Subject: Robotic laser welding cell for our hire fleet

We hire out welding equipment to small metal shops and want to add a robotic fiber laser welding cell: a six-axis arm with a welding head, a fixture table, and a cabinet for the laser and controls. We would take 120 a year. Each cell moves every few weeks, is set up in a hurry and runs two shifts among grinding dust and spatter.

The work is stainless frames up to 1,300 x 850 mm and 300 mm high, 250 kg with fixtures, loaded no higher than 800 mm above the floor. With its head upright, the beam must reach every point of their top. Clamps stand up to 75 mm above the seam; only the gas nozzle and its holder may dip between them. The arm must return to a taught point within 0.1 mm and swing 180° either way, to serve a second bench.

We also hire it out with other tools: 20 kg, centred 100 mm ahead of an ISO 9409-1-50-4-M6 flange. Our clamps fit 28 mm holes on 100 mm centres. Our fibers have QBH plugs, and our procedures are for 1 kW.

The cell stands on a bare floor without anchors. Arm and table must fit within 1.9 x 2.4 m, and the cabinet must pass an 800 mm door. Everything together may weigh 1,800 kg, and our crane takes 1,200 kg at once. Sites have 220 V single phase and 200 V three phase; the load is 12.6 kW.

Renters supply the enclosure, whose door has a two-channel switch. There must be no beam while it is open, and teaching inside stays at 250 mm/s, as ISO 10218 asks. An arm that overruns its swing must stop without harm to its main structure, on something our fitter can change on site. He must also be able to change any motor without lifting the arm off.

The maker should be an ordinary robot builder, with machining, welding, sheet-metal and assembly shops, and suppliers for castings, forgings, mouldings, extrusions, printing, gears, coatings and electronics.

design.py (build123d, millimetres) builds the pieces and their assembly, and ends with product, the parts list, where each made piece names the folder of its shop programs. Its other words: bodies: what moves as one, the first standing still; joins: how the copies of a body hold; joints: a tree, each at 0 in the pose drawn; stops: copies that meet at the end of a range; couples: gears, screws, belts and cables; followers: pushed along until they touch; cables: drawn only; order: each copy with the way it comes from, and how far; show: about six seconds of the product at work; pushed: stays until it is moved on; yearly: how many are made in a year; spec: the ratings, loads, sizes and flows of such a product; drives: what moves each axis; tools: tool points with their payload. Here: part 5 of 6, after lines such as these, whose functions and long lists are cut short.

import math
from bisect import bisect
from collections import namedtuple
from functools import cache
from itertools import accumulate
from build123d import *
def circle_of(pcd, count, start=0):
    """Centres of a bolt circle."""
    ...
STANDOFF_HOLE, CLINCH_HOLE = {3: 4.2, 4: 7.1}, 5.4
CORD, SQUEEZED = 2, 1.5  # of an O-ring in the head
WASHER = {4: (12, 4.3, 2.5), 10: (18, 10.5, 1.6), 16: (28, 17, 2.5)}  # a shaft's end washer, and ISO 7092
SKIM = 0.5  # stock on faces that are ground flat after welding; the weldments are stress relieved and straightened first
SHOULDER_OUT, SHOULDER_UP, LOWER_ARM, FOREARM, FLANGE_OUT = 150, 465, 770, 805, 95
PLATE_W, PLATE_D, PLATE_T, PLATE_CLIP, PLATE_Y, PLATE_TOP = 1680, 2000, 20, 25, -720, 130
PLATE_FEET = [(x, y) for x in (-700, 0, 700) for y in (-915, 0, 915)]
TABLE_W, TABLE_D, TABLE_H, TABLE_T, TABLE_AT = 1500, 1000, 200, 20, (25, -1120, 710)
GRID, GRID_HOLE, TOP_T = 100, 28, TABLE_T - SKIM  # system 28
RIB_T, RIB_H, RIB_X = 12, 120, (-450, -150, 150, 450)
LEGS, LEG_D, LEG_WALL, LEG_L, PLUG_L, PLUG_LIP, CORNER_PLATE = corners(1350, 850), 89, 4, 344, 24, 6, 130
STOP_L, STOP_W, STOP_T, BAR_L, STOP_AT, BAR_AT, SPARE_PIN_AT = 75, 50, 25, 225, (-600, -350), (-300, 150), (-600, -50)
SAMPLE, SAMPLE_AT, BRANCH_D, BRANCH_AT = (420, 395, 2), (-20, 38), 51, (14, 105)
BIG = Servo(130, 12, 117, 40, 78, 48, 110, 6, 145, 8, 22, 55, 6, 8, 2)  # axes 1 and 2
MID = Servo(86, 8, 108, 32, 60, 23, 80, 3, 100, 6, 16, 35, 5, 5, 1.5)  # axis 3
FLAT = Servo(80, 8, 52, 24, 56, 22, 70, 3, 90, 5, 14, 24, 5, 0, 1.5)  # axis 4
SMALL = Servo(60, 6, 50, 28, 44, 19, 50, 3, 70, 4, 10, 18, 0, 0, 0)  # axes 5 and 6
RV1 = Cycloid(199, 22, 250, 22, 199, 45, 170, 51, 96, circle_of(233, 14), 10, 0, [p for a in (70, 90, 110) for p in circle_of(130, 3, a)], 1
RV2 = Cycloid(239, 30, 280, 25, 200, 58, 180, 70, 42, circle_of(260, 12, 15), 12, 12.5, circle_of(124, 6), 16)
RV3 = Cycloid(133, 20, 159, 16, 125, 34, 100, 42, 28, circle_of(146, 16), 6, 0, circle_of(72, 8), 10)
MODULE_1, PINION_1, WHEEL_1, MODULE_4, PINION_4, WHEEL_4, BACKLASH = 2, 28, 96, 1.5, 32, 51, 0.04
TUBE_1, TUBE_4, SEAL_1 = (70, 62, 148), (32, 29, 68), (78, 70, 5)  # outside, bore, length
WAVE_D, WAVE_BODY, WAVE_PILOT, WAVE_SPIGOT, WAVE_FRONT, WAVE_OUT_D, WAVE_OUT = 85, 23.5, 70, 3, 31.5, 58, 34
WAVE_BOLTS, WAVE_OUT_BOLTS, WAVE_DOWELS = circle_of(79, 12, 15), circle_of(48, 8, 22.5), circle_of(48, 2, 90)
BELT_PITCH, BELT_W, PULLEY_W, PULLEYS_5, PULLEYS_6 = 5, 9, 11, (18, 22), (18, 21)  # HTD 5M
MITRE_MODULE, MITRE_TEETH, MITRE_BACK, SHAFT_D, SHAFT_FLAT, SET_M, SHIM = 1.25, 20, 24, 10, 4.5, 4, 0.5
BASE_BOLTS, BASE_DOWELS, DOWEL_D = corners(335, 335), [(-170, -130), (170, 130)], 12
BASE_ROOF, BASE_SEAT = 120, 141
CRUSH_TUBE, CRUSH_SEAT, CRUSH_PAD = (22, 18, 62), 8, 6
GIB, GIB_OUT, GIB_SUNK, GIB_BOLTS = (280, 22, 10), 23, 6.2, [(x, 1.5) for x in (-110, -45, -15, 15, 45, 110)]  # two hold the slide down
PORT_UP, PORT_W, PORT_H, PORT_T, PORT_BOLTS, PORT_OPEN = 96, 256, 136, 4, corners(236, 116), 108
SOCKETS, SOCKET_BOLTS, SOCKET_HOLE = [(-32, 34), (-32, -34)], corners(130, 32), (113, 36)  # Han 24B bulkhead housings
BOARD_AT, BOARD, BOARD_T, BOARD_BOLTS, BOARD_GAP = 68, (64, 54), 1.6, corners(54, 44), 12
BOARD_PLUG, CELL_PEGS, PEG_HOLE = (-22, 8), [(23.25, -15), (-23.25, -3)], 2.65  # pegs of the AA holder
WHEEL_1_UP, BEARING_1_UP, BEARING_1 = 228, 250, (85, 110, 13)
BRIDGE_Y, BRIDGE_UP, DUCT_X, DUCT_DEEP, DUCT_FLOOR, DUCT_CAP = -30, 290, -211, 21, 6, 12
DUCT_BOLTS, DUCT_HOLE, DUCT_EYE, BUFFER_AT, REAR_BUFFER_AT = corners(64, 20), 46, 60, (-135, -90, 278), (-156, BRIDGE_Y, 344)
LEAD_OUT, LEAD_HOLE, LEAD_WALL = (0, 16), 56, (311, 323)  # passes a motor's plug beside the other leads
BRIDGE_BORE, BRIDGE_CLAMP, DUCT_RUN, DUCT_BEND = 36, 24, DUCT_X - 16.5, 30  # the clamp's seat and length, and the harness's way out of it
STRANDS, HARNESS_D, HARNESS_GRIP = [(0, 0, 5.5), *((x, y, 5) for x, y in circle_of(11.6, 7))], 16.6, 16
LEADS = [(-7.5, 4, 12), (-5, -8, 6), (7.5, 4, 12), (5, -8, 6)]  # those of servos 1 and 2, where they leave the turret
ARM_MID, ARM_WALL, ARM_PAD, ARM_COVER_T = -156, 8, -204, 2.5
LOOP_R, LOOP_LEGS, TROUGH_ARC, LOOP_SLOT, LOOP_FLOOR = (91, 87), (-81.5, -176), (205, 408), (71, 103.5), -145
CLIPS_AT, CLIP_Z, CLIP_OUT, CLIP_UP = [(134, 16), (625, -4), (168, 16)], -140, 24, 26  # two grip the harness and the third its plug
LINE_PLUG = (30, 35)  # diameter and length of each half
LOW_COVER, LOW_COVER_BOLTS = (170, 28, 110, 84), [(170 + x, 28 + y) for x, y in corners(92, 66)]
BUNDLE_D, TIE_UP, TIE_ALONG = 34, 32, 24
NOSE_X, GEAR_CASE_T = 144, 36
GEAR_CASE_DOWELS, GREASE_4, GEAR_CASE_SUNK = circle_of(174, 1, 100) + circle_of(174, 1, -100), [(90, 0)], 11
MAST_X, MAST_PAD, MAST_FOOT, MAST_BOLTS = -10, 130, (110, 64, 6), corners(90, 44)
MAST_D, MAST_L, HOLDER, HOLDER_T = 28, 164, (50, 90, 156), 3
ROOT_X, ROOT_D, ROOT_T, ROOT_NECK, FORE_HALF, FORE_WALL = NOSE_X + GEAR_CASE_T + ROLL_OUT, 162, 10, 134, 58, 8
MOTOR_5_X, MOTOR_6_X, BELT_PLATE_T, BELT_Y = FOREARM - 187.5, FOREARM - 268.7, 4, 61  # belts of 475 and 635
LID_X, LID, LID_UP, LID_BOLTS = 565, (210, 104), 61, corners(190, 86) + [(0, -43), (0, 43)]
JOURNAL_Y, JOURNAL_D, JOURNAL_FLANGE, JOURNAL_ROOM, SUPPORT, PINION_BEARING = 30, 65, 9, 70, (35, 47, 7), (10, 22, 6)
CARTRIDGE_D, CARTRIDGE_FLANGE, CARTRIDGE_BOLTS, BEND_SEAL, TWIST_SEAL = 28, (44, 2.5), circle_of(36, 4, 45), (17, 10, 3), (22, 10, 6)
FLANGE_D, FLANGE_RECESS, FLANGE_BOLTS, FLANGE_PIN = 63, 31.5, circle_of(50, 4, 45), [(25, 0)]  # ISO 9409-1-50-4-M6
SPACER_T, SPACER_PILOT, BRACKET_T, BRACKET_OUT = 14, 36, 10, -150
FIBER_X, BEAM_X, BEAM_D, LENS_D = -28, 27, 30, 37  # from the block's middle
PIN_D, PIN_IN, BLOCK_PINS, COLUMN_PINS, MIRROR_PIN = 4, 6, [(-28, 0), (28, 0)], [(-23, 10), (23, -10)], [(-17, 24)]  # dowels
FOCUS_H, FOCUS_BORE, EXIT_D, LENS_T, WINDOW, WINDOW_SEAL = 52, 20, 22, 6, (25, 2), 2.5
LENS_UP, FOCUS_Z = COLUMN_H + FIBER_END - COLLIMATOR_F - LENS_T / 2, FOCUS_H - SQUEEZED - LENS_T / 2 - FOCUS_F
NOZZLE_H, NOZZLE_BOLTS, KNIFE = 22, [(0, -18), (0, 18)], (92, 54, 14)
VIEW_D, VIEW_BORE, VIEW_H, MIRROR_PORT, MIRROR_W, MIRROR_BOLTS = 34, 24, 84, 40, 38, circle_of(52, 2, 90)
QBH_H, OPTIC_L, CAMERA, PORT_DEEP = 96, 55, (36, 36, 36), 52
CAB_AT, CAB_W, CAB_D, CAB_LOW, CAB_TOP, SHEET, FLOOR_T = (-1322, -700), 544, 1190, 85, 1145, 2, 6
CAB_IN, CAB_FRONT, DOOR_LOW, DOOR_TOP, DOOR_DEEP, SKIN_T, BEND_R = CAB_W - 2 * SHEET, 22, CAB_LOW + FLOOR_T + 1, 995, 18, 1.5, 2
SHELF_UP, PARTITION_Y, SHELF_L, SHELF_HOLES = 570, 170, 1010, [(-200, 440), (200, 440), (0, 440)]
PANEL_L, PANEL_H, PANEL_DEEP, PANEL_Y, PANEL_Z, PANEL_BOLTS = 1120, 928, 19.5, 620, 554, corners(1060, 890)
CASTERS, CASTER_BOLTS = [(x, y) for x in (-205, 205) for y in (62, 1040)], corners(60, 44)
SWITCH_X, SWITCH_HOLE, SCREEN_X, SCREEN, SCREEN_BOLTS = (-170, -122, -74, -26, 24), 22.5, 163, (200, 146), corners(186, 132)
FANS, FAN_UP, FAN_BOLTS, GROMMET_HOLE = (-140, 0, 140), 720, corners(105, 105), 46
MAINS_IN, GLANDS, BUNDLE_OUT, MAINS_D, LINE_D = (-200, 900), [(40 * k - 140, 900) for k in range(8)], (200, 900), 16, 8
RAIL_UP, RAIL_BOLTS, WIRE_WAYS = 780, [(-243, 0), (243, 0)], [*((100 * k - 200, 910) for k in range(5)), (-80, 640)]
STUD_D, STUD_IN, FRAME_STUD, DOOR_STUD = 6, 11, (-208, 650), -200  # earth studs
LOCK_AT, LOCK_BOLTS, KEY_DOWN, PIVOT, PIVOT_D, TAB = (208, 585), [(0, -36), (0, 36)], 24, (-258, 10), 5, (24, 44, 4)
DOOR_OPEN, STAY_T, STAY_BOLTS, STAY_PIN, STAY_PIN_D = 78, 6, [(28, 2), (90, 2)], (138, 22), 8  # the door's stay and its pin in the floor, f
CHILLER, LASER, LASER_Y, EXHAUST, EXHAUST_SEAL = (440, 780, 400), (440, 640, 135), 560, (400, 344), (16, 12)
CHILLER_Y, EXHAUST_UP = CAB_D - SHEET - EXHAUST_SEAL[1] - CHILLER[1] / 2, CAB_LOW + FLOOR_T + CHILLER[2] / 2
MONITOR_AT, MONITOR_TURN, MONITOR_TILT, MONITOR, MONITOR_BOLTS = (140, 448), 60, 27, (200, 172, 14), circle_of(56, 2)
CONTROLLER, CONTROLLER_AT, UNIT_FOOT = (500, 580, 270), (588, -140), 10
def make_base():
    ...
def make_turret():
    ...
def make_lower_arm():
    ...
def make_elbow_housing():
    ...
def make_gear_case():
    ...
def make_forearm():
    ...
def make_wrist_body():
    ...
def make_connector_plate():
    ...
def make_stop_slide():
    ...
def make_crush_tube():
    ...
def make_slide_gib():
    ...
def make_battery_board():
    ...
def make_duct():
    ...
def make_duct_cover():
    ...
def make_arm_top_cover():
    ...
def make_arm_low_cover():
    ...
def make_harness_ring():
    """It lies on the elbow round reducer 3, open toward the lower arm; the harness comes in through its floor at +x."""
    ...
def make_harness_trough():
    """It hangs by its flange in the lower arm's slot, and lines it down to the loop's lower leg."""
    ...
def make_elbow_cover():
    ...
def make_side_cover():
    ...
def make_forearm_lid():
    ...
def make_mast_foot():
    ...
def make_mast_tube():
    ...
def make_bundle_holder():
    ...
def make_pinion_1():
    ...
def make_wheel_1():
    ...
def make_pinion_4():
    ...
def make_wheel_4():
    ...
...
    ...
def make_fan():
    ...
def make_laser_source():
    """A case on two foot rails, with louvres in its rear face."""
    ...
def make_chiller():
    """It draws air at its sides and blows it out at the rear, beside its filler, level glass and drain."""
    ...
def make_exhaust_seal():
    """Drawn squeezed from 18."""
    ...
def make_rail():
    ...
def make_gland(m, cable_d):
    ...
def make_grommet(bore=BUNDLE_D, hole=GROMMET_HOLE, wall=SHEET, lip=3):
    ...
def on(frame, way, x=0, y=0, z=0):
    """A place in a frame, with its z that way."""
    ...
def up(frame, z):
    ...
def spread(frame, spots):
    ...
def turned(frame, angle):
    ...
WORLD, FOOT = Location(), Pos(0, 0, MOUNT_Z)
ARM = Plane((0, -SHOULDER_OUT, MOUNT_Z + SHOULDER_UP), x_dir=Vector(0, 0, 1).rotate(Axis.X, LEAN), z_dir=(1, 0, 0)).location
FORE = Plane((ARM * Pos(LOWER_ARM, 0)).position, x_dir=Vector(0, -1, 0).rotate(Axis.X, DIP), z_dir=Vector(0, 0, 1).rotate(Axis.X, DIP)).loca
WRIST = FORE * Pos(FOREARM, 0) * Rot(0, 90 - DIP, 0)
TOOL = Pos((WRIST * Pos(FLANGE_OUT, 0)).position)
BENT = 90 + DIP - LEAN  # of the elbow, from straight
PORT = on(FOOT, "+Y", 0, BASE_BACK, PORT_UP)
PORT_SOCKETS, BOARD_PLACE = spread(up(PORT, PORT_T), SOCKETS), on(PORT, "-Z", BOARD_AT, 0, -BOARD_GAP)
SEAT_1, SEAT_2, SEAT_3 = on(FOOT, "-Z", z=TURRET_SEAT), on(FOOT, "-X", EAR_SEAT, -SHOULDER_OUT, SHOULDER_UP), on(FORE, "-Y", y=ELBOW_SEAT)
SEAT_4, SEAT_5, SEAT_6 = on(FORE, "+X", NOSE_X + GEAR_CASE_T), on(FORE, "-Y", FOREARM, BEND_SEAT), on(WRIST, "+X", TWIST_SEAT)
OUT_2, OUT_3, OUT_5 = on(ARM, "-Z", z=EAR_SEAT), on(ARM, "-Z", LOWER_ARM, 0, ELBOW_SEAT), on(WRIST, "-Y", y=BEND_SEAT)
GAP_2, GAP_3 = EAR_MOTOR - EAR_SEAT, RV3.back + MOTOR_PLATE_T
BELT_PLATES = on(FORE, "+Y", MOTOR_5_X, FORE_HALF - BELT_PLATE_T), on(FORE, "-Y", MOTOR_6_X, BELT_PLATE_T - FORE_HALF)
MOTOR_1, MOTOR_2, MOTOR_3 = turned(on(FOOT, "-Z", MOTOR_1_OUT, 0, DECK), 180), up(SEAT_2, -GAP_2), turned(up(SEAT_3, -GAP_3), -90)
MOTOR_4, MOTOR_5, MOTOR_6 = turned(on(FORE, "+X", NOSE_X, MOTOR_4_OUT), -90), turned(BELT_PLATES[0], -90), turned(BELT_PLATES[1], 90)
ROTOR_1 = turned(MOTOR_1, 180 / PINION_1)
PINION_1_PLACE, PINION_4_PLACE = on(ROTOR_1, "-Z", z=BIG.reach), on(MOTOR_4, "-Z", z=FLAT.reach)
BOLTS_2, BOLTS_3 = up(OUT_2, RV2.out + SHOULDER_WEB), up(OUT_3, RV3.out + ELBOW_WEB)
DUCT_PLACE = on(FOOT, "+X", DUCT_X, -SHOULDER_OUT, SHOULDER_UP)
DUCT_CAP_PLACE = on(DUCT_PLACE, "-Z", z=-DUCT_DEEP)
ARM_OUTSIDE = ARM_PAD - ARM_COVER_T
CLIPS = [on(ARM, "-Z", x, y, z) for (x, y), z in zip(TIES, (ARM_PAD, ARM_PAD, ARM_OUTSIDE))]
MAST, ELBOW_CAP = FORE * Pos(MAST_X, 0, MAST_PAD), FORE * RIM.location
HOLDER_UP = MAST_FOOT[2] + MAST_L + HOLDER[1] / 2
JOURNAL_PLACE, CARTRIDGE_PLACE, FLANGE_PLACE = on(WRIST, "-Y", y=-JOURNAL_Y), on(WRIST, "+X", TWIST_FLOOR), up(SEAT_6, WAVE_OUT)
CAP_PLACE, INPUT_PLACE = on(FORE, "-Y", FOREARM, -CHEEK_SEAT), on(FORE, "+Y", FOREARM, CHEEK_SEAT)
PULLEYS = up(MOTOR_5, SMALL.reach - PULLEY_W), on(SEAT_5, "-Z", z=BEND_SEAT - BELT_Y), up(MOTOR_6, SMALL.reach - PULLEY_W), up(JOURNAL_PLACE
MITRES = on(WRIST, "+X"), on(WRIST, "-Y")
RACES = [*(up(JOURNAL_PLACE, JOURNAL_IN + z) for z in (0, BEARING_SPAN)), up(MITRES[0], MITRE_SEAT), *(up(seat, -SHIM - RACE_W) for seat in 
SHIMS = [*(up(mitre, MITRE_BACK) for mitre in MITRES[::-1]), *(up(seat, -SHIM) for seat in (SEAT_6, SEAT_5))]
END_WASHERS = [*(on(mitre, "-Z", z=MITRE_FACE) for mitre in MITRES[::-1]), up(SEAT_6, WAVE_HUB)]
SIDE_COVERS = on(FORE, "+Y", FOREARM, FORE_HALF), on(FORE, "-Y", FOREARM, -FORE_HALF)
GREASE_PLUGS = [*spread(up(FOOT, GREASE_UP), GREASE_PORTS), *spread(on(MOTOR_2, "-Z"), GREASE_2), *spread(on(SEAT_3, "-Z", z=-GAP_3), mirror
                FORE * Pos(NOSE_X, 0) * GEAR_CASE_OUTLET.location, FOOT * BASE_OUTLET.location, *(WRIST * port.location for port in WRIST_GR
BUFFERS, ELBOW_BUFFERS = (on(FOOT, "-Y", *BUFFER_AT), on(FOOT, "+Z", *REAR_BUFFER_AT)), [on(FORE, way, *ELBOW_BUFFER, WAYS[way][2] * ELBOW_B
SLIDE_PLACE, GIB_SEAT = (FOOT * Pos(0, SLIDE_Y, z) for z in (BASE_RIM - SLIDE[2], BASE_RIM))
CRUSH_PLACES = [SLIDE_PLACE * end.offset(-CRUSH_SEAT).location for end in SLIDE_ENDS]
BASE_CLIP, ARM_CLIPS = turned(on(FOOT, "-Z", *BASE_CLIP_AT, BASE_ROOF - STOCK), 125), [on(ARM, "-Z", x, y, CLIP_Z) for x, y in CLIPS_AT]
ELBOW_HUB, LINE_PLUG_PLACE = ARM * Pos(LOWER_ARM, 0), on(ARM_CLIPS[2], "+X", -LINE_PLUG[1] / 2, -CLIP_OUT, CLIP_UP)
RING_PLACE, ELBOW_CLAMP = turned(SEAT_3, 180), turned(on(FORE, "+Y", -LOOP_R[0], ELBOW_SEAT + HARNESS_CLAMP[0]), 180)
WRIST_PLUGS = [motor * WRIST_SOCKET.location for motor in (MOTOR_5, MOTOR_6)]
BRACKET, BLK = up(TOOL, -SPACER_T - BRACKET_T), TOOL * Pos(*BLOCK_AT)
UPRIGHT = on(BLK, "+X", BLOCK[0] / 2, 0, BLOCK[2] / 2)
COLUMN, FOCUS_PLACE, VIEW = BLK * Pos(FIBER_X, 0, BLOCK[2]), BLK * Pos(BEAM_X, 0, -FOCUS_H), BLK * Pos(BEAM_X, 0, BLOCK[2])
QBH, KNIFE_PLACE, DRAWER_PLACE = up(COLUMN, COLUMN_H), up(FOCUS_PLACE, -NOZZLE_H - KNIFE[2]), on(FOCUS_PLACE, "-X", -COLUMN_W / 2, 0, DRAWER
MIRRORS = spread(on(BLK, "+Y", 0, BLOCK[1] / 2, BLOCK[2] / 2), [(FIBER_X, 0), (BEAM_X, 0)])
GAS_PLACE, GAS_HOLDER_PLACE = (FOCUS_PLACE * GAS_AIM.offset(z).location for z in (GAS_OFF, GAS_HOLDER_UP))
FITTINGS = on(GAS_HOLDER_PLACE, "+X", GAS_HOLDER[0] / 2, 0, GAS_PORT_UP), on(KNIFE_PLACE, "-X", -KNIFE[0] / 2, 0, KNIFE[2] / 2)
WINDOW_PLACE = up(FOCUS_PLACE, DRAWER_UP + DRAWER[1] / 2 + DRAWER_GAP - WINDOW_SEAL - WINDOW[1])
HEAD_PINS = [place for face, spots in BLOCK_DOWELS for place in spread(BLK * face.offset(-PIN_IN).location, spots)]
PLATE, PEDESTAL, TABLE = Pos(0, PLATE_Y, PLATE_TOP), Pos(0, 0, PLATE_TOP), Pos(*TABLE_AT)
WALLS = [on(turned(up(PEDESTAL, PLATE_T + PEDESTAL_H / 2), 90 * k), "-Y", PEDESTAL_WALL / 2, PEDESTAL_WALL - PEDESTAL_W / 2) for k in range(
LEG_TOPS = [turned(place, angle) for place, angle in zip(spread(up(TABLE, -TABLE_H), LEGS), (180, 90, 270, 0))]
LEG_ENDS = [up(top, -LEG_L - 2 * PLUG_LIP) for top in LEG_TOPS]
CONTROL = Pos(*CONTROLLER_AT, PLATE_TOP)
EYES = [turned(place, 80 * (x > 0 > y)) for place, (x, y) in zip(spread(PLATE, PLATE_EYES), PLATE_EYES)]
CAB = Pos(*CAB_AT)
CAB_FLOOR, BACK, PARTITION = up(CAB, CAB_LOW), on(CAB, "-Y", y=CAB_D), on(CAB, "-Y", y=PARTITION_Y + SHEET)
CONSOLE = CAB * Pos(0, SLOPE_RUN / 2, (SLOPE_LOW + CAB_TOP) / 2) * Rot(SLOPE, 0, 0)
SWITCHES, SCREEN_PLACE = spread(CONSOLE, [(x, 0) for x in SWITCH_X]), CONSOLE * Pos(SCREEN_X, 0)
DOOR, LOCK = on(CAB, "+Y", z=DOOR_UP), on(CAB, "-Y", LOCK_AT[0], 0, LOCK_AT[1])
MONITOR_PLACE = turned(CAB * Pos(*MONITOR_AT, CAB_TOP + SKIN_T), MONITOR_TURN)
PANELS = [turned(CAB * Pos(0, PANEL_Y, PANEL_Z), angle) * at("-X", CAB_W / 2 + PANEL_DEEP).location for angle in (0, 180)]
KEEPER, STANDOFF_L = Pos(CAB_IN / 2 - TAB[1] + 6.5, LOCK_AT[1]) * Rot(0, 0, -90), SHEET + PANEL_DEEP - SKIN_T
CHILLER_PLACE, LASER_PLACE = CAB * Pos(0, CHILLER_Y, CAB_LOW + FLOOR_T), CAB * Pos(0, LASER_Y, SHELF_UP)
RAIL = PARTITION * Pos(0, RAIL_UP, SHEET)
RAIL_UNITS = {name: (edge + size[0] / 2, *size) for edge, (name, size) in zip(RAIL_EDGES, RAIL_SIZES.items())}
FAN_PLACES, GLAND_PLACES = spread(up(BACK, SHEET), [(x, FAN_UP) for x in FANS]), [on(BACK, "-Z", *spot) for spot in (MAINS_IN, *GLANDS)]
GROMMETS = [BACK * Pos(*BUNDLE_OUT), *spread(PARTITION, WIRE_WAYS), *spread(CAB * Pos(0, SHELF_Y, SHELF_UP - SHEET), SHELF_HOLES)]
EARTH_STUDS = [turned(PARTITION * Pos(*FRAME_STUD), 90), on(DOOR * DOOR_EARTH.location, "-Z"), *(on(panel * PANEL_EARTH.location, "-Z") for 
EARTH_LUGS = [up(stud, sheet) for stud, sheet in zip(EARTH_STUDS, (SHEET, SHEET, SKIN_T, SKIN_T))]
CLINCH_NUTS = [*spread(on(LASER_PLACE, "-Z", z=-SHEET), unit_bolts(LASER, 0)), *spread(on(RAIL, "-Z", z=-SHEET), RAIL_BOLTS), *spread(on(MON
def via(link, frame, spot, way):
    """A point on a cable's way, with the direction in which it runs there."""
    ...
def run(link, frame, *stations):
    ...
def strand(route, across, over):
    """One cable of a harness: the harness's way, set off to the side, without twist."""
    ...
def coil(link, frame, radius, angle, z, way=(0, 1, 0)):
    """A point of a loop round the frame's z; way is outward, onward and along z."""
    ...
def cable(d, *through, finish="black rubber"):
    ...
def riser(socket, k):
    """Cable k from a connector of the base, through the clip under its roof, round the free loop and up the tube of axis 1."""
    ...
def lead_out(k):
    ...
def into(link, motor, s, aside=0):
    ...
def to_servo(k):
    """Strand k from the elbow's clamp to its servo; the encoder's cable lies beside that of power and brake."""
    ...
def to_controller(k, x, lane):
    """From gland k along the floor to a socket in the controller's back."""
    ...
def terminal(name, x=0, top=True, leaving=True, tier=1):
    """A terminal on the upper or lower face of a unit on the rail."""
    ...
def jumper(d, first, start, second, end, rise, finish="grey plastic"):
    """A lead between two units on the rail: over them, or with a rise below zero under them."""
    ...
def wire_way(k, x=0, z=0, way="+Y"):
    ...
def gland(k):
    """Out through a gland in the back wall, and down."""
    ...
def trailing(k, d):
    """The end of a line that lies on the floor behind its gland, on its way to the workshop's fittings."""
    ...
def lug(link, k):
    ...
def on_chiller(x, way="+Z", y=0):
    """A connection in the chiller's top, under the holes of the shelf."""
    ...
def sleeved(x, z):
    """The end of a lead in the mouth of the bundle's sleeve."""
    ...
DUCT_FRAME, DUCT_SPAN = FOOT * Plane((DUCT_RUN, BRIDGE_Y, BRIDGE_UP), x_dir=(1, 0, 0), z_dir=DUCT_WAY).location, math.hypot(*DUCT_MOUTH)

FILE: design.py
BASE_TRUNK = [*run("turret", FOOT, (0, -7.5, BEARING_1_UP, "+Z"), (-44, -22, BRIDGE_UP + 1, (-1, -0.3, 0)), (-130, BRIDGE_Y, BRIDGE_UP - 2, "-X"), (DUCT_X + BRIDGE_CLAMP, BRIDGE_Y, BRIDGE_UP, "-X")),
              *(via("turret", DUCT_FRAME, (DUCT_BEND * (1 - s), 0, z - DUCT_BEND * c), (-c, 0, s))
                for z, first in ((DUCT_BEND, 0), (DUCT_SPAN - DUCT_BEND, 90)) for c, s in circle_of(2, 8, first)[:3]), via("lower arm", ARM, (40, 5, -160), (1, 0.3, 0)),
              *run("lower arm", ARM_CLIPS[0], *((x, -CLIP_OUT, CLIP_UP, "+X") for x in (-8, 8))), via("lower arm", LINE_PLUG_PLACE, (0, 0, 0), "+Z")]
# Axis 3: the harness is gripped in the lower arm and in the elbow, and keeps its length. Its cables lie loose side by side, and their bend of R47, 8.5 diameters of the
# thickest, rolls dry round the boss at half the joint's angle, off the trough and into the ring. It touches only these two, and slides on neither.
LOOP_END, LOOP_BEND = 180 + BENT, (LOOP_LEGS[0] - LOOP_LEGS[1]) / 2
LOOP_AT = (LOOP_END + 180 + 163) / 2 + 29
ELBOW_TRUNK = [via("lower arm", LINE_PLUG_PLACE, (0, 0, 2 * LINE_PLUG[1]), "+Z"), *run("lower arm", ARM, (340, 40, ARM_MID, "+X"), (520, 20, ARM_MID, "+X")),
               *run("lower arm", ARM_CLIPS[1], *((x, -CLIP_OUT, CLIP_UP, "+X") for x in (-8, 8))),
               *(coil("lower arm", ELBOW_HUB, LOOP_R[1], angle, LOOP_LEGS[1]) for angle in (*range(TROUGH_ARC[0], round(LOOP_AT) - 10, 28), LOOP_AT)),
               *(coil("lower arm", ELBOW_HUB, LOOP_R[1] + (LOOP_R[0] - LOOP_R[1]) * (1 - c) / 2, LOOP_AT + math.degrees(LOOP_BEND / LOOP_R[1]) * s, sum(LOOP_LEGS) / 2 - LOOP_BEND * c, (0.04 * s, c, s))
                 for c, s in circle_of(2, 8)[1:4]),
               *(coil("elbow", ELBOW_HUB, LOOP_R[0], angle, LOOP_LEGS[0], "-Y") for angle in (LOOP_AT, (LOOP_AT + LOOP_END + 21) / 2, LOOP_END + 21)),
               *run("elbow", ELBOW_CLAMP * HARNESS_WAY.location, (0, 0, 0, "+Z"), (0, 0, 20, "+Z"))]
# Axis 4: the wrist's four cables lie loose in the tube and in a coil in the forearm, 0.9 m from clamp to plug, and twist by 300 degrees a metre at the range's ends.
ROLL_AXIS = on(FORE, "+X")
ROLL_WAY = [*run("elbow", FORE, (-30, -4, -66, "+X"), (50, -8, -52, (1, 0, 0.7)), (NOSE_X - 6, 0, 0, "+X")), via("forearm", FORE, (ROOT_X + 16, 0, 0), "+X"),
            coil("forearm", ROLL_AXIS, 22, -420, 266, (0.75, 0.45, 1)), *(coil("forearm", ROLL_AXIS, 32, 90 * k - 360, 306 + 27 * k, (0, 1, 0.54)) for k in range(5)), via("forearm", FORE, (466, 0, 37), "+X")]
PLUG_END = (*POWER_PLUG[:2], POWER_PLUG[2] - POWER_PLUG_L)
HOSE, EARTH, DOWN = "#ececec plastic", "#7fae2a plastic", (0, 0, -1)

# Supply rails and what they feed:
# - 200 V three-phase, 16 A, into the controller. Its six amplifiers drive the servos (rated 18, 18, 6.4, 2.4, 1.5 and 1.5 A; three times that for moments), its 24 V
#   outputs lift the six brakes (0.9 A each at most), and its 5 V inputs read the six encoders. Servos 1 and 2 have a power and brake cable (12 mm, 4 x 2.5 + 2 x 0.5 mm2,
#   contacts of 70 A) to connector 1 of the base and an encoder cable (6 mm) to connector 2. So have the others, by way of the line connector: servo 3 one of 5.5 mm
#   (4 x 0.5 + 2 x 0.2 mm2, ETFE cores, on doubled contacts), servos 4 to 6 one of 5 mm (4 x 0.3 + 2 x 0.2 mm2, 10 A), and each an encoder and battery cable of 5 mm.
#   All are robot cables for 360 degrees a metre and a rolling bend of 7.5 diameters. The arm is earthed by connector 1 and by the earth core of each motor cable.
# - 3.6 V, 0.2 mA, from the battery board to connector 2, keeps the encoders counting while the controller is off.
# - 220 V single phase, 32 A, through the main breaker to three branch breakers: for the chiller (11 A), the 24 V supply (1 A) and, by the contactor, the laser source (16 A).
#   The earth terminals take the supply's earth, the earth cores of these three, and one lead each from the frame, the door and both side panels.
# - 24 V, 10 A, for both relays and the weld controller, which reads the key switch and the three buttons, drives the touch screen, the fans and the two gas valves,
#   gates the laser, and feeds the wobble mirror and, with 12 V, the monitor and, through the bundle, the camera.
# - The robot's program works the welder by the I/O cable between controller and weld controller (12 cores, 24 V): beam on, gas on, pilot beam and 0 to 10 V for the power
#   go out; ready, emitting and fault come back. Beam on is held only while the program runs and the arm moves, and a fault halts the program.
# - The chiller's alarm lead carries its flow switches of both circuits and its level and temperature contacts, in series and open without power. The weld controller
#   gates the laser only while they are closed.
# - The safety relay stops everything. Both its channels run through the stop button and, by the stop cable, the controller's contacts, which open with the pendant's
#   stop button and any servo or collision fault. It cuts servo power by the link cable, which sets the brakes; it drops the contactor, whose mirror contact it reads
#   before each reset; and it takes the beam relay's supply. The controller's contacts don't follow the link, so that the loop can be reset.
# - The beam relay alone closes the source's two-channel interlock. Its channels run through the switch on the door of the user's enclosure and the key switch's
#   WELD contacts. By the mode cable, two more of its contacts close the controller's guard input, and the key's TEACH contacts its mode input.
#     key      door     servos                                             source
#     OFF      any      off                                                interlock open
#     TEACH    any      250 mm/s, while the enabling switch is held        interlock open; mains on, for the pilot beam
#     WELD     open     off                                                interlock open
#     WELD     shut     full speed, after a reset at the console           armed
#   The console stands outside the enclosure, and the programmer takes the key in with him.
CABLES = [
    # Arm harness
    cable(LEADS[0][2], *riser(0, 0), *lead_out(0), *run("turret", FOOT, (14, 66, 430, (0.3, 0.4, 1)), (76, POWER_PLUG[1], 526, "+X")), via("turret", MOTOR_1, PLUG_END, "+Z")),
    cable(LEADS[1][2], *riser(1, 1), *lead_out(1), via("turret", FOOT, (14, 20, 410), (0.4, -0.1, 1)), into("turret", MOTOR_1, BIG)),
    cable(LEADS[2][2], *riser(0, 2), *lead_out(2), *run("turret", FOOT, (33, 8, 364, (1, -0.9, 0.35)), (48, -34, 358, (0.12, -1, -0.4)), (110, -112, 312, (1, -0.6, -0.15)), (228, -150, 294, "+X"), (265, -150, 331, "+Z")),
          via("turret", MOTOR_2, PLUG_END, "+Z")),
    cable(LEADS[3][2], *riser(1, 3), *lead_out(3), *run("turret", FOOT, (26, 6, 378, (1, -0.4, 0.55)), (51, -44, 374, (0.15, -1, -0.3)), (110, -84, 350, "+X"), (206, -80, 410, "+Z")), into("turret", MOTOR_2, BIG)),
    *(cable(d, *riser(k // 4, k + 4)[:-1], *strand(BASE_TRUNK, x, y)) for k, (x, y, d) in enumerate(STRANDS)),
    *(cable(d, *strand(ELBOW_TRUNK, x, y), *to_servo(k)) for k, (x, y, d) in enumerate(STRANDS)),
    cable(3, via("frame", BOARD_PLACE, (*BOARD_PLUG, BOARD_T + 7), "+Z"), via("frame", PORT, (28, -20, -42), "-X"), via("frame", PORT, (SOCKETS[1][0] + 42, SOCKETS[1][1], PORT_T - 16), "+Z"), finish="red plastic"),
    # Controller
    *(cable(d, via("frame", CONTROL, (x, CONTROLLER[1] / 2, 150), "+Y"), via("frame", WORLD, (250 + x / 2, 360 - x / 3, 300), (-1, 0.6, 0.5)), via("frame", socket, (60, 90, HOOD_UP + 90), (-0.5, -1, 0)),
            via("frame", socket, (0, 0, HOOD_UP), "-Z")) for d, x, socket in zip((22, 13), (-180, -120), PORT_SOCKETS)),
    cable(14, via("frame", CONTROL, (120, CONTROLLER[1] / 2, 80), "+Y"), *run("frame", WORLD, (700, 320, 170, (0, 1, -0.8)), (690, 520, 7, "+Y"))),
    cable(9, via("frame", CONTROL, (PENDANT_SOCKET[0], -CONTROLLER[1] / 2 - 24, PENDANT_SOCKET[1]), "-Y"),
          *run("frame", WORLD, (368, -490, 250, (0.2, 0, -1)), (470, -510, 135, "+X"), (650, -490, 135, "+X"), (790, -600, 135, "-Y"), (770, -790, 135, (-1, -1, 0)), (600, -760, 135, (-1, 1, 0)),
               (580, -560, 146, (0.5, 1, 0)), (760, -500, 150, "+X"), (826, -560, 230, (0.2, -0.4, 1)), (816, -550, 315, (-0.2, 1, 0.7))), via("frame", CONTROL, (216, -CONTROLLER[1] / 2 - 42, 205), "+Y")),
    # Bundle of fiber, water, gas and head cables
    cable(BUNDLE_D, sleeved(0, 0), via("frame", BACK, (*BUNDLE_OUT, -10), "-Z"),
          *run("frame", WORLD, (-1110, 640, 720, DOWN), (-1060, 640, 220, (0.3, 0, -1)), (-850, 560, 17, (1, -0.5, 0)), (-560, 300, 150, (1, -1.2, 0.1)), (-380, 90, 168, (1, -1, 0.3)), (-262, -10, 360, (0.1, -0.1, 1)), (-270, -40, 700, (-0.05, -0.1, 1))),
          *run("turret", WORLD, (-274, -90, 910, (0, -0.3, 1)), (-266, -160, 1090, (0.1, -0.3, 1))), *(via("lower arm", clip, (TIE_ALONG, 0, TIE_UP), "+X") for clip in CLIPS),
          via("elbow", WORLD, (-109, -160, 1990), (1, 0.2, 0.8)), *run("elbow", up(MAST, HOLDER_UP), (-HOLDER[2] / 2, 0, -12, (1, 0.05, 0.7)), (0, 0, 22, "+X"), (HOLDER[2] / 2, 0, -12, (1, -0.05, -0.8))),
          *run("elbow", WORLD, (-34, -418, 1940, (-0.2, 0, -1)), (-92, -420, 1640, (-0.1, -0.1, -1))), via("forearm", WORLD, (-120, -560, 1428), (-0.3, -1, 0)),
          *run("flange", WORLD, (-200, -760, 1540, (-0.25, -0.5, 1)), (-240, -890, 1646, (-0.1, -1, 0))), via("flange", QBH, (0, 0, QBH_H), DOWN)),
    # Head: shielding gas, cross jet, water to and from the fiber plug, camera, wobble mirror, and a spare lead with its plug
    cable(6, via("flange", QBH, (10, -14, QBH_H + 24), (0.6, -0.5, -1)), *run("flange", BLK, (50, -52, 176, (1, 0, -0.6)), (96, -44, 60, DOWN), (112, -34, -48, (0, 0, -1))), via("flange", FITTINGS[0], (0, 0, FITTING_L), "-Z"), finish=HOSE),
    cable(6, via("flange", QBH, (-20, 10, QBH_H), DOWN), *run("flange", BLK, (-66, 30, 120, DOWN), (-68, 40, 0, DOWN), (-82, 16, -56, (-0.2, -0.6, -1))), via("flange", FITTINGS[1], (0, 0, FITTING_L), "-Z"), finish=HOSE),
    *(cable(6, via("flange", QBH, (x, -20, 64), "-Y"), via("flange", QBH, (1.2 * x, -42, 92), "+Z"), via("flange", QBH, (x / 2, -16, QBH_H + 36), (0, 1, 0.8)), finish=HOSE) for x in (-9, 9)),
    *(cable(4, via("flange", VIEW, (x, 0, VIEW_H + OPTIC_L + CAMERA[2]), "+Z"), via("flange", QBH, (40 + x / 2, 4, QBH_H + z), (-1, 0.2, 0.8)), via("flange", QBH, (12, 14, QBH_H + z + 14), (-1, 0.5, 0.3)))
      for x, z in ((-9, 52), (9, 34))),
    cable(6, via("flange", MIRRORS[0], (0, -20, 36), "-Y"), via("flange", COLUMN, (0, 50, 80), (0, -0.2, 1)), via("flange", QBH, (0, 20, QBH_H), (0, -0.1, 1))),
    cable(5, via("flange", QBH, (16, 12, QBH_H), DOWN), *run("flange", BLK, (6, -28, 212, (-0.4, -1, -0.5)), (-50, -54, 170, (-0.6, -0.2, -1)), (-88, -60, 92, (-0.45, -0.05, -1))), finish="#3a3a3c rubber"),
    cable(17, *run("flange", BLK, (-88, -60, 92, (-0.45, -0.05, -1)), (-108, -62, 48, (-0.45, -0.05, -1))), finish="#a9abad plastic"),
    # Cabinet: mains and earth
    cable(MAINS_D, wire_way(0, 5), *gland(0), *trailing(0, MAINS_D)),
    *(cable(5, terminal(unit, x), via("frame", CAB, (RAIL_UNITS[unit][0] + x, 124, 872), "+Z"), wire_way(0, across, z), finish=finish) for unit, x, across, z, finish in (
        ("Main breaker", 9, 9, 2, "#7a4a22 plastic"), ("Main breaker", -9, 4, -4, "#3a62b8 plastic"), ("Earth terminals", 8, 1, 3, EARTH))),
    cable(5, lug("frame", 0), terminal("Earth terminals", 0, False, False), finish=EARTH),
    cable(4, lug("door", 1), *run("frame", CAB, (-120, 46, 930, DOWN), (-170, 70, 860, (-1, 0.3, 0.2))), terminal("Earth terminals", -8, leaving=False), finish=EARTH),
    *(cable(4, lug("frame", k + 2), *run("frame", panel, (60, 45 - PANEL_H / 2, 10, "+Y"), (60, 100 - PANEL_H / 2, 45, "+Z")), wire_way(0, -10, 4 - 8 * k, "-Y"),
            terminal("Earth terminals", 2 - 5 * k, leaving=False), finish=EARTH) for k, panel in enumerate(PANELS)),
    jumper(3, "Earth terminals", 4, "Power supply", -10, 76, EARTH),
    jumper(4, "Main breaker", 0, "Chiller breaker", 0, -16), jumper(4, "Main breaker", -6, "Supply breaker", 0, -30), jumper(5, "Main breaker", -12, "Laser breaker", 0, -44),
    jumper(5, "Laser breaker", 0, "Contactor", 0, 20), jumper(4, "Supply breaker", 0, "Power supply", -20, 45),
    cable(10, terminal("Contactor", 0, False), via("frame", CAB, (WIRE_WAYS[5][0], 128, 682), DOWN), wire_way(5), via("frame", LASER_PLACE, (WIRE_WAYS[5][0], -LASER[1] / 2, WIRE_WAYS[5][1] - SHELF_UP), "+Y")),
    cable(10, terminal("Chiller breaker"), via("frame", CAB, (-136, 126, 870), (0.4, 0, 1)), wire_way(1, -6), *run("frame", CAB, (-200, 900, 800, (0, 1, -0.4)), (-200, SHELF_Y + SHELF_HOLES[0][1], SHELF_UP, DOWN)),
          on_chiller(-200, DOWN)),
    # Cabinet: control
    jumper(4, "Power supply", 5, "Safety relay", -8, 30), jumper(4, "Power supply", 18, "Weld controller", -58, 44), jumper(4, "Safety relay", -8, "Contactor", 18, -62),
    jumper(4, "Safety relay", 4, "Beam relay", 0, -16, "yellow plastic"), jumper(4, "Beam relay", 7, "Weld controller", -50, -18), jumper(4, "Weld controller", 40, "Gas valve", 0, -32),
    cable(6, terminal("Weld controller", -8), wire_way(3, -9, -6), via("frame", LASER_PLACE, (130, -230, LASER[2]), DOWN)),
    cable(5, terminal("Safety relay", 8, tier=2), via("frame", SWITCHES[4], (0, 0, -SWITCH_L), "+Z"), finish="yellow plastic"),
    cable(6, terminal("Beam relay", -6, tier=2), via("frame", CAB, (SWITCH_X[0] / 2, 80, 950), (-1, 0, 0.5)), via("frame", SWITCHES[0], (6, 0, -SWITCH_L), "+Z"), finish="yellow plastic"),  # key
    *(cable(4, terminal("Weld controller", 6 * k - 52), via("frame", CAB, (SWITCH_X[k] / 2, 100, 950), (-1, 0, 0.5)), via("frame", SWITCHES[k], (0, 0, -SWITCH_L), "+Z"), finish="grey plastic") for k in range(4)),
    cable(6, terminal("Weld controller", 40), via("frame", SCREEN_PLACE, (-20, 0, -30), "+Z"), finish="grey plastic"),
    *(cable(4, terminal("Weld controller", 5 * k - 26), wire_way(3, 6 * k - 8, 7), via("frame", CAB, (FANS[k], CAB_D - 120, 850), "+Y"), via("frame", FAN_PLACES[k], (0, 60, 19), "-Y")) for k in range(len(FANS))),
    cable(LINE_D, terminal("Beam relay", -6), wire_way(2, 0, 11), *gland(2), *trailing(2, LINE_D), finish="yellow plastic"),  # door switch
    cable(LINE_D, terminal("Safety relay", 6), wire_way(2, -7, -8), *to_controller(1, -20, 0)),  # link cable
    cable(LINE_D, terminal("Safety relay", -2), wire_way(2, -10, 3), *to_controller(6, -50, 12)),  # stop cable
    cable(LINE_D, terminal("Weld controller", 24), wire_way(2, 7, -8), *to_controller(7, -80, 24)),  # I/O cable
    cable(LINE_D, terminal("Beam relay", 2), wire_way(2, 10, 3), *to_controller(8, -110, 36)),  # mode cable
    cable(5, terminal("Beam relay", 8, tier=2), wire_way(3, -1), via("frame", LASER_PLACE, (100, -230, LASER[2]), DOWN), finish="yellow plastic"),  # interlock
    jumper(3, "Safety relay", -2, "Contactor", -18, -76, "yellow plastic"),  # mirror contact
    cable(5, terminal("Weld controller", -30), via("frame", CAB, (0, 96, 930), "-X"), wire_way(1, 8),
          *run("frame", CAB, (-188, 900, 812, (0, 1, -0.4)), (-190, SHELF_Y + SHELF_HOLES[0][1] + 4, SHELF_UP, DOWN)), on_chiller(-190, DOWN, 4), finish="grey plastic"),  # chiller alarm
    cable(7, terminal("Weld controller", 12), wire_way(3, 10, 0), sleeved(0, 9)),
    cable(LINE_D, terminal("Weld controller", 2), wire_way(3, 1, -8), *gland(5), *run("frame", CAB, (170, CAB_D + 125, 420, (1, 0, -0.6)), (310, CAB_D + 20, 300, (0.2, -1, -0.3)), (302, 950, 260, "-Y"),
          (302, 720, 480, (0, -0.4, 1)), (304, 610, 900, "+Z"), (292, 580, CAB_TOP - 6, (-1, -0.3, 1))), via("frame", MONITOR_PLACE * MONITOR_FACE.location, (MONITOR[0] / 2, -70, -MONITOR[2] / 2), "-X")),
    # Cabinet: argon, air, fiber and water
    *(cable(LINE_D, terminal("Gas valve", 3 * x), wire_way(4, 1.4 * x, 7), *gland(k), *trailing(k, LINE_D), finish=HOSE) for k, x in ((3, -5), (4, 5))),
    *(cable(6, terminal("Gas valve", x), wire_way(4, x, -7), sleeved(9, x), finish=HOSE) for x in (-4, 4)),
    cable(7, via("frame", LASER_PLACE, (170, LASER[1] / 2, 70), "+Y"), via("frame", CAB, (190, 1010, 770), "+Z"), sleeved(-8, 0), finish="yellow plastic"),
    *(cable(14, on_chiller(x / 3), via("frame", CAB, (x / 6, SHELF_Y + SHELF_HOLES[2][1], SHELF_UP), "+Z"), via("frame", CAB, (x, 1040, 640), "-Y"),
            via("frame", LASER_PLACE, (x, LASER[1] / 2, 70), "-Y"), finish="#4d86c8 plastic") for x in (-45, 45)),
    *(cable(6, on_chiller(200 + x), via("frame", CAB, (200 + x, SHELF_Y + SHELF_HOLES[1][1], SHELF_UP), "+Z"), via("frame", CAB, (200 + x, 1080, 830), "+Z"),
            sleeved(x / 2, -9), finish=HOSE) for x in (-8, 8))]


if __name__ == "__main__":
    corner_plate, dowel_6, leg_plug, leg_tube, pedestal_wall = make_corner_plate(), make_pin(6, 16), make_leg_plug(), make_leg_tube(), make_pedestal_wall()
    belt_plate, cabinet_wall, door_tab, side_cover, side_panel = make_belt_plate(), make_cabinet_wall(), make_door_tab(), make_side_cover(), make_side_panel()

    crush_tube, slide_gib, table_end, table_rib, table_side = make_crush_tube(), make_slide_gib(), make_table_end(), make_table_rib(), make_table_side()
    assembly = Compound(children=[
        up(PLATE, -PLATE_T) * make_base_plate(),  # Base plate-1
        *[place * make_levelling_foot() for place in spread(up(PLATE, -PLATE_TOP), PLATE_FEET)],  # Levelling foot
        *[place * make_nut(20, 30, 18) for place in spread(up(PLATE, -PLATE_T - 18), PLATE_FEET)],  # Nut M20
        *[place * make_eye_bolt() for place in EYES],  # Eye bolt
        *[up(place, -PLATE_T - 12) * make_nut(24, 36, 12) for place in EYES],  # Thin nut M24
        PEDESTAL * make_pedestal_foot(),  # Pedestal foot-1
        *[place * pedestal_wall for place in WALLS],  # Pedestal wall
        up(FOOT, SKIM - PLATE_T) * make_pedestal_top(),  # Pedestal top-1
        *[place * make_pin(DOWEL_D, 30) for place in spread(up(FOOT, -17), BASE_DOWELS)],  # Dowel 12x30
        up(TABLE, -TOP_T) * make_table_top(),  # Table top-1
        *[on(TABLE, way, 0, side * (TABLE_D / 2 - TABLE_T), -TABLE_H / 2) * table_side for way, side in (("-Y", -1), ("+Y", 1))],  # Table side
        *[on(TABLE, way, side * (TABLE_W / 2 - TABLE_T), 0, -TABLE_H / 2) * table_end for way, side in (("-X", -1), ("+X", 1))],  # Table end
        *[on(TABLE, "+X", x - RIB_T / 2, 0, -TOP_T) * table_rib for x in RIB_X],  # Table rib
        *[place * corner_plate for place in LEG_TOPS],  # Corner plate
        *[up(place, PLUG_LIP) * leg_tube for place in LEG_ENDS],  # Leg tube
        *[place * leg_plug for place in LEG_ENDS + [on(top, "-Z") for top in LEG_TOPS]],  # Leg plug
        *[up(place, TABLE_T) * make_rod(20, 40) for place in LEG_TOPS],  # Leg stud
        *[place * make_table_foot() for place in spread(Pos(*TABLE_AT[:2], PLATE_TOP), LEGS)],  # Table foot
        *[up(place, -10) * make_nut(20, 30, 10) for place in LEG_ENDS],  # Thin nut M20
        TABLE * Pos(*STOP_AT) * make_table_stop(),  # Table stop-1
        TABLE * Pos(*BAR_AT) * make_clamp_bar(),  # Clamp bar-1
        *[TABLE * Pos(*spot, z) * make_clamping_bolt() for spot, z in ((STOP_AT, STOP_T), (BAR_AT, STOP_T), (SPARE_PIN_AT, 0))],  # Clamping bolt
        TABLE * Pos(*SAMPLE_AT) * make_sample_sheet(),  # Sample sheet-1
        TABLE * Pos(*BRANCH_AT, SAMPLE[2]) * make_sample_branch(),  # Sample branch-1
        CONTROL * make_controller(),  # Controller-1
        CONTROL * make_pendant(),  # Pendant-1

        FOOT * make_base(),  # Base-1
        up(FOOT, BASE_ROOF) * make_turret_tube(),  # Turret tube-1
        SLIDE_PLACE * make_stop_slide(),  # Stop slide-1
        *[place * crush_tube for place in CRUSH_PLACES],  # Crush tube
        *[up(place, CRUSH_TUBE[2]) * make_stop_buffer() for place in CRUSH_PLACES],  # Stop buffer
        *[turned(GIB_SEAT, angle) * Pos(0, GIB_OUT) * slide_gib for angle in (0, 180)],  # Slide gib
        PORT * make_connector_plate(),  # Connector plate-1
        *[place * make_socket() for place in PORT_SOCKETS],  # Socket
        *[place * make_hood() for place in PORT_SOCKETS],  # Hood
        *[place * make_ring(STANDOFF_HOLE[3], 3, PORT_T + BOARD_GAP) for place in spread(on(PORT, "-Z", BOARD_AT, 0, PORT_T), BOARD_BOLTS)],  # Standoff M3
        BOARD_PLACE * make_battery_board(),  # Battery board-1
        FOOT * make_turret(),  # Turret-1
        FOOT * Pos(*LEAD_OUT, LEAD_WALL[0]) * make_cable_bush(LEAD_HOLE, LEAD_WALL[1] - LEAD_WALL[0], LEADS),  # Lead grommet-1
        SEAT_1 * make_cycloid_case(RV1),  # Reducer 1 case-1
        SEAT_1 * make_cycloid_output(RV1),  # Reducer 1 output-1
        SEAT_1 * make_centre_gear(),  # Reducer 1 input-1
        up(FOOT, BEARING_1_UP + BEARING_1[2] - SEAL_1[2]) * make_shaft_seal(*SEAL_1),  # Shaft seal-1
        up(SEAT_1, 0.6) * make_o_ring(RV1.pilot + O_RING_OUT),  # O-ring 1-1
        up(FOOT, WHEEL_1_UP) * make_wheel_1(),  # Turret wheel-1
        up(FOOT, BEARING_1_UP) * make_race(BEARING_1, False),  # Bearing 6817 inner ring-1
        up(FOOT, BEARING_1_UP) * make_race(BEARING_1, True),  # Bearing 6817 outer ring-1
        PINION_1_PLACE * make_pinion_1(),  # Turret pinion-1
        *[place * make_stator(BIG) for place in (MOTOR_1, MOTOR_2)],  # Large servo stator
        *[place * make_rotor(BIG) for place in (ROTOR_1, MOTOR_2)],  # Large servo rotor
        *[place * make_brake(BIG) for place in (MOTOR_1, MOTOR_2)],  # Large servo brake
        *[place * make_encoder(BIG) for place in (MOTOR_1, MOTOR_2)],  # Large servo encoder
        *[up(place, 0.3 * BIG.cord) * make_o_ring(BIG.pilot, BIG.cord) for place in (MOTOR_1, MOTOR_2)],  # Large servo O-ring
        *[place * make_power_plug() for place in (MOTOR_1, MOTOR_2)],  # Motor plug
        *[place * make_grease_plug() for place in GREASE_PLUGS],  # Grease plug
        SEAT_2 * make_cycloid_case(RV2),  # Reducer 2 case-1
        OUT_2 * make_cycloid_output(RV2),  # Reducer 2 output-1
        SEAT_2 * make_input_gear(RV2, BIG, GAP_2),  # Reducer 2 input-1
        up(SEAT_2, 0.6) * make_o_ring(RV2.pilot + O_RING_OUT),  # O-ring 2-1
        *[place * make_buffer() for place in BUFFERS],  # Buffer
        DUCT_PLACE * make_duct(),  # Duct-1
        on(FOOT, "-X", DUCT_X, BRIDGE_Y, BRIDGE_UP) * make_bridge_clamp(),  # Duct harness clamp-1
        on(DUCT_PLACE, "-Z") * make_grommet(DUCT_EYE - 6, DUCT_EYE, DUCT_FLOOR, 1.5),  # Duct grommet-1
        DUCT_CAP_PLACE * make_duct_cover(),  # Duct cover-1

        ARM * make_lower_arm(),  # Lower arm-1
        *[place * make_ring(*WASHER[RV2.out_m]) for place in spread(BOLTS_2, RV2.out_bolts)],  # Washer M16
        *[place * make_ring(*WASHER[RV3.out_m]) for place in spread(BOLTS_3, RV3.out_bolts)],  # Washer M10
        ARM * Pos(LOWER_ARM, 0, ARM_OUTSIDE) * make_arm_top_cover(),  # Arm top cover-1
        ARM * Pos(*LOW_COVER[:2], ARM_OUTSIDE) * make_arm_low_cover(),  # Arm low cover-1
        *[place * make_bundle_clip() for place in (*CLIPS, BASE_CLIP)],  # Bundle clip
        *[place * make_harness_clip(HARNESS_GRIP) for place in ARM_CLIPS[:2]],  # Harness clip
        ARM_CLIPS[2] * make_harness_clip(LINE_PLUG[0]),  # Plug holder-1
        LINE_PLUG_PLACE * make_line_socket(),  # Line socket-1
        LINE_PLUG_PLACE * make_line_plug(),  # Line plug-1
        ELBOW_HUB * make_harness_trough(),  # Harness trough-1
        RING_PLACE * make_harness_ring(),  # Harness ring-1
        FORE * make_elbow_housing(),  # Elbow housing-1
        ELBOW_CLAMP * make_elbow_clamp(),  # Elbow harness clamp-1
        *[place * make_elbow_buffer() for place in ELBOW_BUFFERS],  # Elbow buffer
        ELBOW_CAP * make_elbow_cover(),  # Elbow cover-1
        SEAT_3 * make_cycloid_case(RV3),  # Reducer 3 case-1
        OUT_3 * make_cycloid_output(RV3),  # Reducer 3 output-1
        turned(SEAT_3, -90) * make_input_gear(RV3, MID, GAP_3),  # Reducer 3 input-1
        up(SEAT_3, 0.6) * make_o_ring(RV3.pilot + O_RING_OUT),  # O-ring 3-1
        up(SEAT_3, -GAP_3) * make_elbow_motor_plate(),  # Elbow motor plate-1
        MOTOR_3 * make_stator(MID),  # Elbow servo stator-1
        MOTOR_3 * make_rotor(MID),  # Elbow servo rotor-1
        MOTOR_3 * make_brake(MID),  # Elbow servo brake-1
        MOTOR_3 * make_encoder(MID),  # Elbow servo encoder-1
        up(MOTOR_3, 0.3 * MID.cord) * make_o_ring(MID.pilot, MID.cord),  # Elbow servo O-ring-1
        MAST * make_mast_foot(),  # Mast foot-1
        up(MAST, MAST_FOOT[2]) * make_mast_tube(),  # Mast tube-1
        on(MAST, "+X", -HOLDER[2] / 2, 0, HOLDER_UP) * make_bundle_holder(),  # Bundle holder-1
        *[on(MAST, way, side * HOLDER[2] / 2, 0, HOLDER_UP) * make_edge_trim() for way, side in (("+X", -1), ("-X", 1))],  # Edge trim
        FORE * Pos(NOSE_X, 0) * make_gear_case(),  # Gear case-1
        *[place * dowel_6 for place in spread(on(FORE, "+X", NOSE_X - 10), GEAR_CASE_DOWELS)],  # Dowel 6x16
        on(FORE, "+X", NOSE_X) * make_roll_tube(),  # Roll tube-1
        up(SEAT_4, ROLL_FRONT) * make_v_ring(),  # V-ring-1
        SEAT_4 * make_roll_case(),  # Reducer 4 case-1
        SEAT_4 * make_roll_output(),  # Reducer 4 output-1
        turned(SEAT_4, 180 / WHEEL_4) * make_roll_input(),  # Reducer 4 input-1
        turned(up(SEAT_4, WHEEL_4_AT), 180 / WHEEL_4) * make_wheel_4(),  # Roll wheel-1
        PINION_4_PLACE * make_pinion_4(),  # Roll pinion-1
        MOTOR_4 * make_stator(FLAT),  # Roll servo stator-1
        MOTOR_4 * make_rotor(FLAT),  # Roll servo rotor-1
        MOTOR_4 * make_brake(FLAT),  # Roll servo brake-1
        MOTOR_4 * make_encoder(FLAT),  # Roll servo encoder-1
        up(MOTOR_4, 0.3 * FLAT.cord) * make_o_ring(FLAT.pilot, FLAT.cord),  # Roll servo O-ring-1

        FORE * make_forearm(),  # Forearm-1
        FORE * Pos(LID_X, 0, LID_UP) * make_forearm_lid(),  # Forearm lid-1
        *[place * side_cover for place in SIDE_COVERS],  # Side cover
        *[place * belt_plate for place in BELT_PLATES],  # Belt plate
        *[place * make_stator(SMALL) for place in (MOTOR_5, MOTOR_6)],  # Wrist servo stator
        *[place * make_rotor(SMALL) for place in (MOTOR_5, MOTOR_6)],  # Wrist servo rotor
        *[place * make_brake(SMALL) for place in (MOTOR_5, MOTOR_6)],  # Wrist servo brake
        *[place * make_encoder(SMALL) for place in (MOTOR_5, MOTOR_6)],  # Wrist servo encoder
        *[place * make_wrist_plug() for place in WRIST_PLUGS],  # Wrist plug
        *[place * make_pulley(PULLEYS_5[0]) for place in PULLEYS[::2]],  # Pulley 18
        PULLEYS[1] * make_pulley(PULLEYS_5[1]),  # Pulley 22-1
        PULLEYS[3] * make_pulley(PULLEYS_6[1]),  # Pulley 21-1
        on(FORE, "+Y", FOREARM, BELT_Y + 1) * make_belt(PULLEYS_5, FOREARM - MOTOR_5_X),  # Bend belt-1
        on(FORE, "-Y", FOREARM, -BELT_Y - 1) * make_belt(PULLEYS_6, FOREARM - MOTOR_6_X),  # Twist belt-1
        SEAT_5 * make_wave_case(),  # Reducer 5 case-1
        OUT_5 * make_wave_output(),  # Reducer 5 output-1
        *[place * make_pin(5, 10) for out in (OUT_5, SEAT_6) for place in spread(up(out, WAVE_OUT - 5), WAVE_DOWELS)],  # Dowel 5x10
        SEAT_5 * make_wave_input(),  # Reducer 5 input-1
        SEAT_5 * make_bend_shaft(),  # Bend shaft-1
        *[place * make_key() for place in (SEAT_5, SEAT_6)],  # Shaft key
        INPUT_PLACE * make_input_cap(),  # Input cap-1
        up(INPUT_PLACE, INPUT_OUT - BEND_SEAL[2]) * make_shaft_seal(*BEND_SEAL),  # Bend seal-1
        CAP_PLACE * make_bearing_cap(),  # Bearing cap-1
        up(JOURNAL_PLACE, JOURNAL_SEAT) * make_race(SUPPORT, False),  # Bearing 6807 inner ring-1
        up(JOURNAL_PLACE, JOURNAL_SEAT) * make_race(SUPPORT, True),  # Bearing 6807 outer ring-1
        WRIST * make_wrist_body(),  # Wrist body-1
        JOURNAL_PLACE * make_journal(),  # Journal-1
        JOURNAL_PLACE * make_cross_shaft(),  # Cross shaft-1
        up(JOURNAL_PLACE, JOURNAL_OUT) * make_shaft_seal(*TWIST_SEAL),  # Twist seal-1
        CARTRIDGE_PLACE * make_gear_cartridge(),  # Gear cartridge-1
        SEAT_6 * make_twist_shaft(),  # Twist shaft-1
        *[place * make_race(PINION_BEARING, False) for place in RACES],  # Bearing 6900 inner ring
        *[place * make_race(PINION_BEARING, True) for place in RACES],  # Bearing 6900 outer ring
        *[place * make_mitre_gear() for place in MITRES],  # Mitre gear
        *[place * make_ring(2 * COLLAR_R, SHAFT_D + 0.1, SHIM) for place in SHIMS],  # Shim
        *[place * make_ring(*WASHER[4]) for place in END_WASHERS],  # Washer M4
        SEAT_6 * make_wave_case(),  # Reducer 6 case-1
        SEAT_6 * make_wave_output(),  # Reducer 6 output-1
        SEAT_6 * make_wave_input(),  # Reducer 6 input-1
        up(SEAT_6, WAVE_BODY) * make_nose_ring(),  # Nose ring-1
        FLANGE_PLACE * make_tool_flange(),  # Tool flange-1

        TOOL * Pos(*FLANGE_PIN[0], -SPACER_T - 5) * make_pin(6, 24),  # Dowel 6x24-1
        up(TOOL, -SPACER_T) * make_spacer(),  # Spacer-1
        BRACKET * make_bracket_arm(),  # Bracket arm-1
        UPRIGHT * make_bracket_upright(),  # Bracket upright-1
        on(BRACKET, "-Y", BRACKET_OUT, -35) * make_bracket_gusset(),  # Bracket gusset-1
        BLK * make_mirror_block(),  # Mirror block-1
        *[place * make_pin(PIN_D, 10) for place in HEAD_PINS],  # Dowel 4x10
        MIRRORS[0] * make_mirror_unit(72, 1),  # Wobble mirror-1
        MIRRORS[1] * make_mirror_unit(0, -1),  # Dichroic mirror-1
        COLUMN * make_collimator_housing(),  # Collimator housing-1
        up(COLUMN, LENS_UP) * make_lens(),  # Collimating lens-1
        up(COLUMN, LENS_UP + LENS_T + SQUEEZED) * make_lens_tube(),  # Lens tube-1
        up(FOCUS_PLACE, FOCUS_H - LENS_T - SQUEEZED) * make_lens(),  # Focusing lens-1
        *[place * make_o_ring(LENS_D - 2 * CORD) for place in (up(COLUMN, LENS_UP + LENS_T + SQUEEZED / 2), up(FOCUS_PLACE, FOCUS_H - CORD / 2))],  # Lens O-ring
        UPRIGHT * make_beam_dump(),  # Beam dump-1
        QBH * make_fiber_socket(),  # Fiber socket-1
        QBH * make_fiber_plug(),  # Fiber plug-1
        VIEW * make_view_tube(),  # View tube-1
        up(VIEW, VIEW_H) * make_camera_lens(),  # Camera lens-1
        up(VIEW, VIEW_H) * make_camera(),  # Camera-1
        FOCUS_PLACE * make_focus_housing(),  # Focus housing-1
        DRAWER_PLACE * make_window_drawer(),  # Window drawer-1
        WINDOW_PLACE * make_window(),  # Window-1
        up(WINDOW_PLACE, WINDOW[1]) * make_ring(WINDOW[0], FOCUS_BORE + 1, WINDOW_SEAL),  # Window seal-1
        FOCUS_PLACE * make_jointed_arm(),  # Jointed arm-1
        FOCUS_PLACE * make_arm_knob(),  # Arm knob-1
        up(FOCUS_PLACE, -NOZZLE_H) * make_nozzle_ring(),  # Nozzle ring-1
        KNIFE_PLACE * make_air_knife(),  # Air knife-1
        GAS_HOLDER_PLACE * make_nozzle_holder(),  # Nozzle holder-1
        GAS_PLACE * make_gas_tube(),  # Gas tube-1
        *[place * make_gas_fitting() for place in FITTINGS],  # Gas fitting

        CAB_FLOOR * make_cabinet_floor(),  # Cabinet floor-1
        *[on(CAB, "+X", x) * cabinet_wall for x in (CAB_IN / 2, -CAB_W / 2)],  # Cabinet wall
        BACK * make_cabinet_back(),  # Cabinet back-1
        PARTITION * make_partition(),  # Partition-1
        on(CAB, "-Z", 0, SHELF_Y, SHELF_UP) * make_shelf(),  # Shelf-1
        on(CONSOLE, "-Z") * make_console(),  # Console-1
        on(CAB, "-Z", 0, LID_Y, CAB_TOP + SKIN_T) * make_cabinet_lid(),  # Cabinet lid-1
        *[place * door_tab for place in (CAB * Pos(*PIVOT, DOOR_TOP + 2), on(CAB, "-Y", 0, CAB_FRONT + TAB[2]) * KEEPER)],  # Door tab
        DOOR * make_door(),  # Door-1
        on(CAB, "-Y", CAB_IN / 2 - 18, CAB_FRONT, LOCK_AT[1]) * make_door_pad(),  # Door pad-1
        *[CAB * Pos(*PIVOT, z) * make_pin(PIVOT_D, 16) for z in (CAB_LOW, DOOR_TOP - 10)],  # Pivot pin

        CAB * Pos(*PIVOT, CAB_LOW + FLOOR_T) * make_ring(10, 5.3, 1),  # Pivot washer-1
        CAB * Pos(*PIVOT, DOOR_LOW + SHEET) * make_door_stay(),  # Door stay-1
        CAB * Pos(*PIVOT, CAB_LOW) * Pos(*STAY_PIN) * make_pin(STAY_PIN_D, 16),  # Stay pin-1
        LOCK * make_lock_body(),  # Lock-1
        LOCK * make_lock_knob(),  # Lock knob-1
        LOCK * make_lock_cam(),  # Lock cam-1
        *[place * side_panel for place in PANELS],  # Side panel
        *[place * make_ring(STANDOFF_HOLE[4], 4, STANDOFF_L) for panel in PANELS for place in spread(on(panel, "-Z", z=SKIN_T + STANDOFF_L), PANEL_BOLTS)],  # Standoff M4
        *[place * make_clinch_nut() for place in CLINCH_NUTS],  # Clinch nut
        *[place * make_caster_fork() for place in spread(CAB_FLOOR, CASTERS)],  # Caster fork
        *[place * make_caster_wheel() for place in spread(CAB_FLOOR, CASTERS)],  # Caster wheel
        CHILLER_PLACE * make_chiller(),  # Chiller-1
        BACK * Pos(0, EXHAUST_UP, SHEET) * make_exhaust_seal(),  # Exhaust seal-1
        LASER_PLACE * make_laser_source(),  # Laser source-1
        *[place * make_fan() for place in FAN_PLACES],  # Fan
        GLAND_PLACES[0] * make_gland(25, MAINS_D),  # Gland M25-1
        up(GLAND_PLACES[0], -SHEET - 5) * make_nut(25, 32, 5),  # Gland nut M25-1
        *[place * make_gland(20, LINE_D) for place in GLAND_PLACES[1:]],  # Gland M20
        *[up(place, -SHEET - 5) * make_nut(20, 26, 5) for place in GLAND_PLACES[1:]],  # Gland nut M20
        *[place * make_grommet() for place in GROMMETS],  # Grommet
        *[place * make_earth_stud() for place in EARTH_STUDS],  # Earth stud
        *[place * make_ring_lug() for place in EARTH_LUGS],  # Ring lug
        *[up(place, 1) * make_nut(STUD_D, 10, 5.2) for place in EARTH_LUGS],  # Nut M6
        RAIL * make_rail(),  # Rail-1
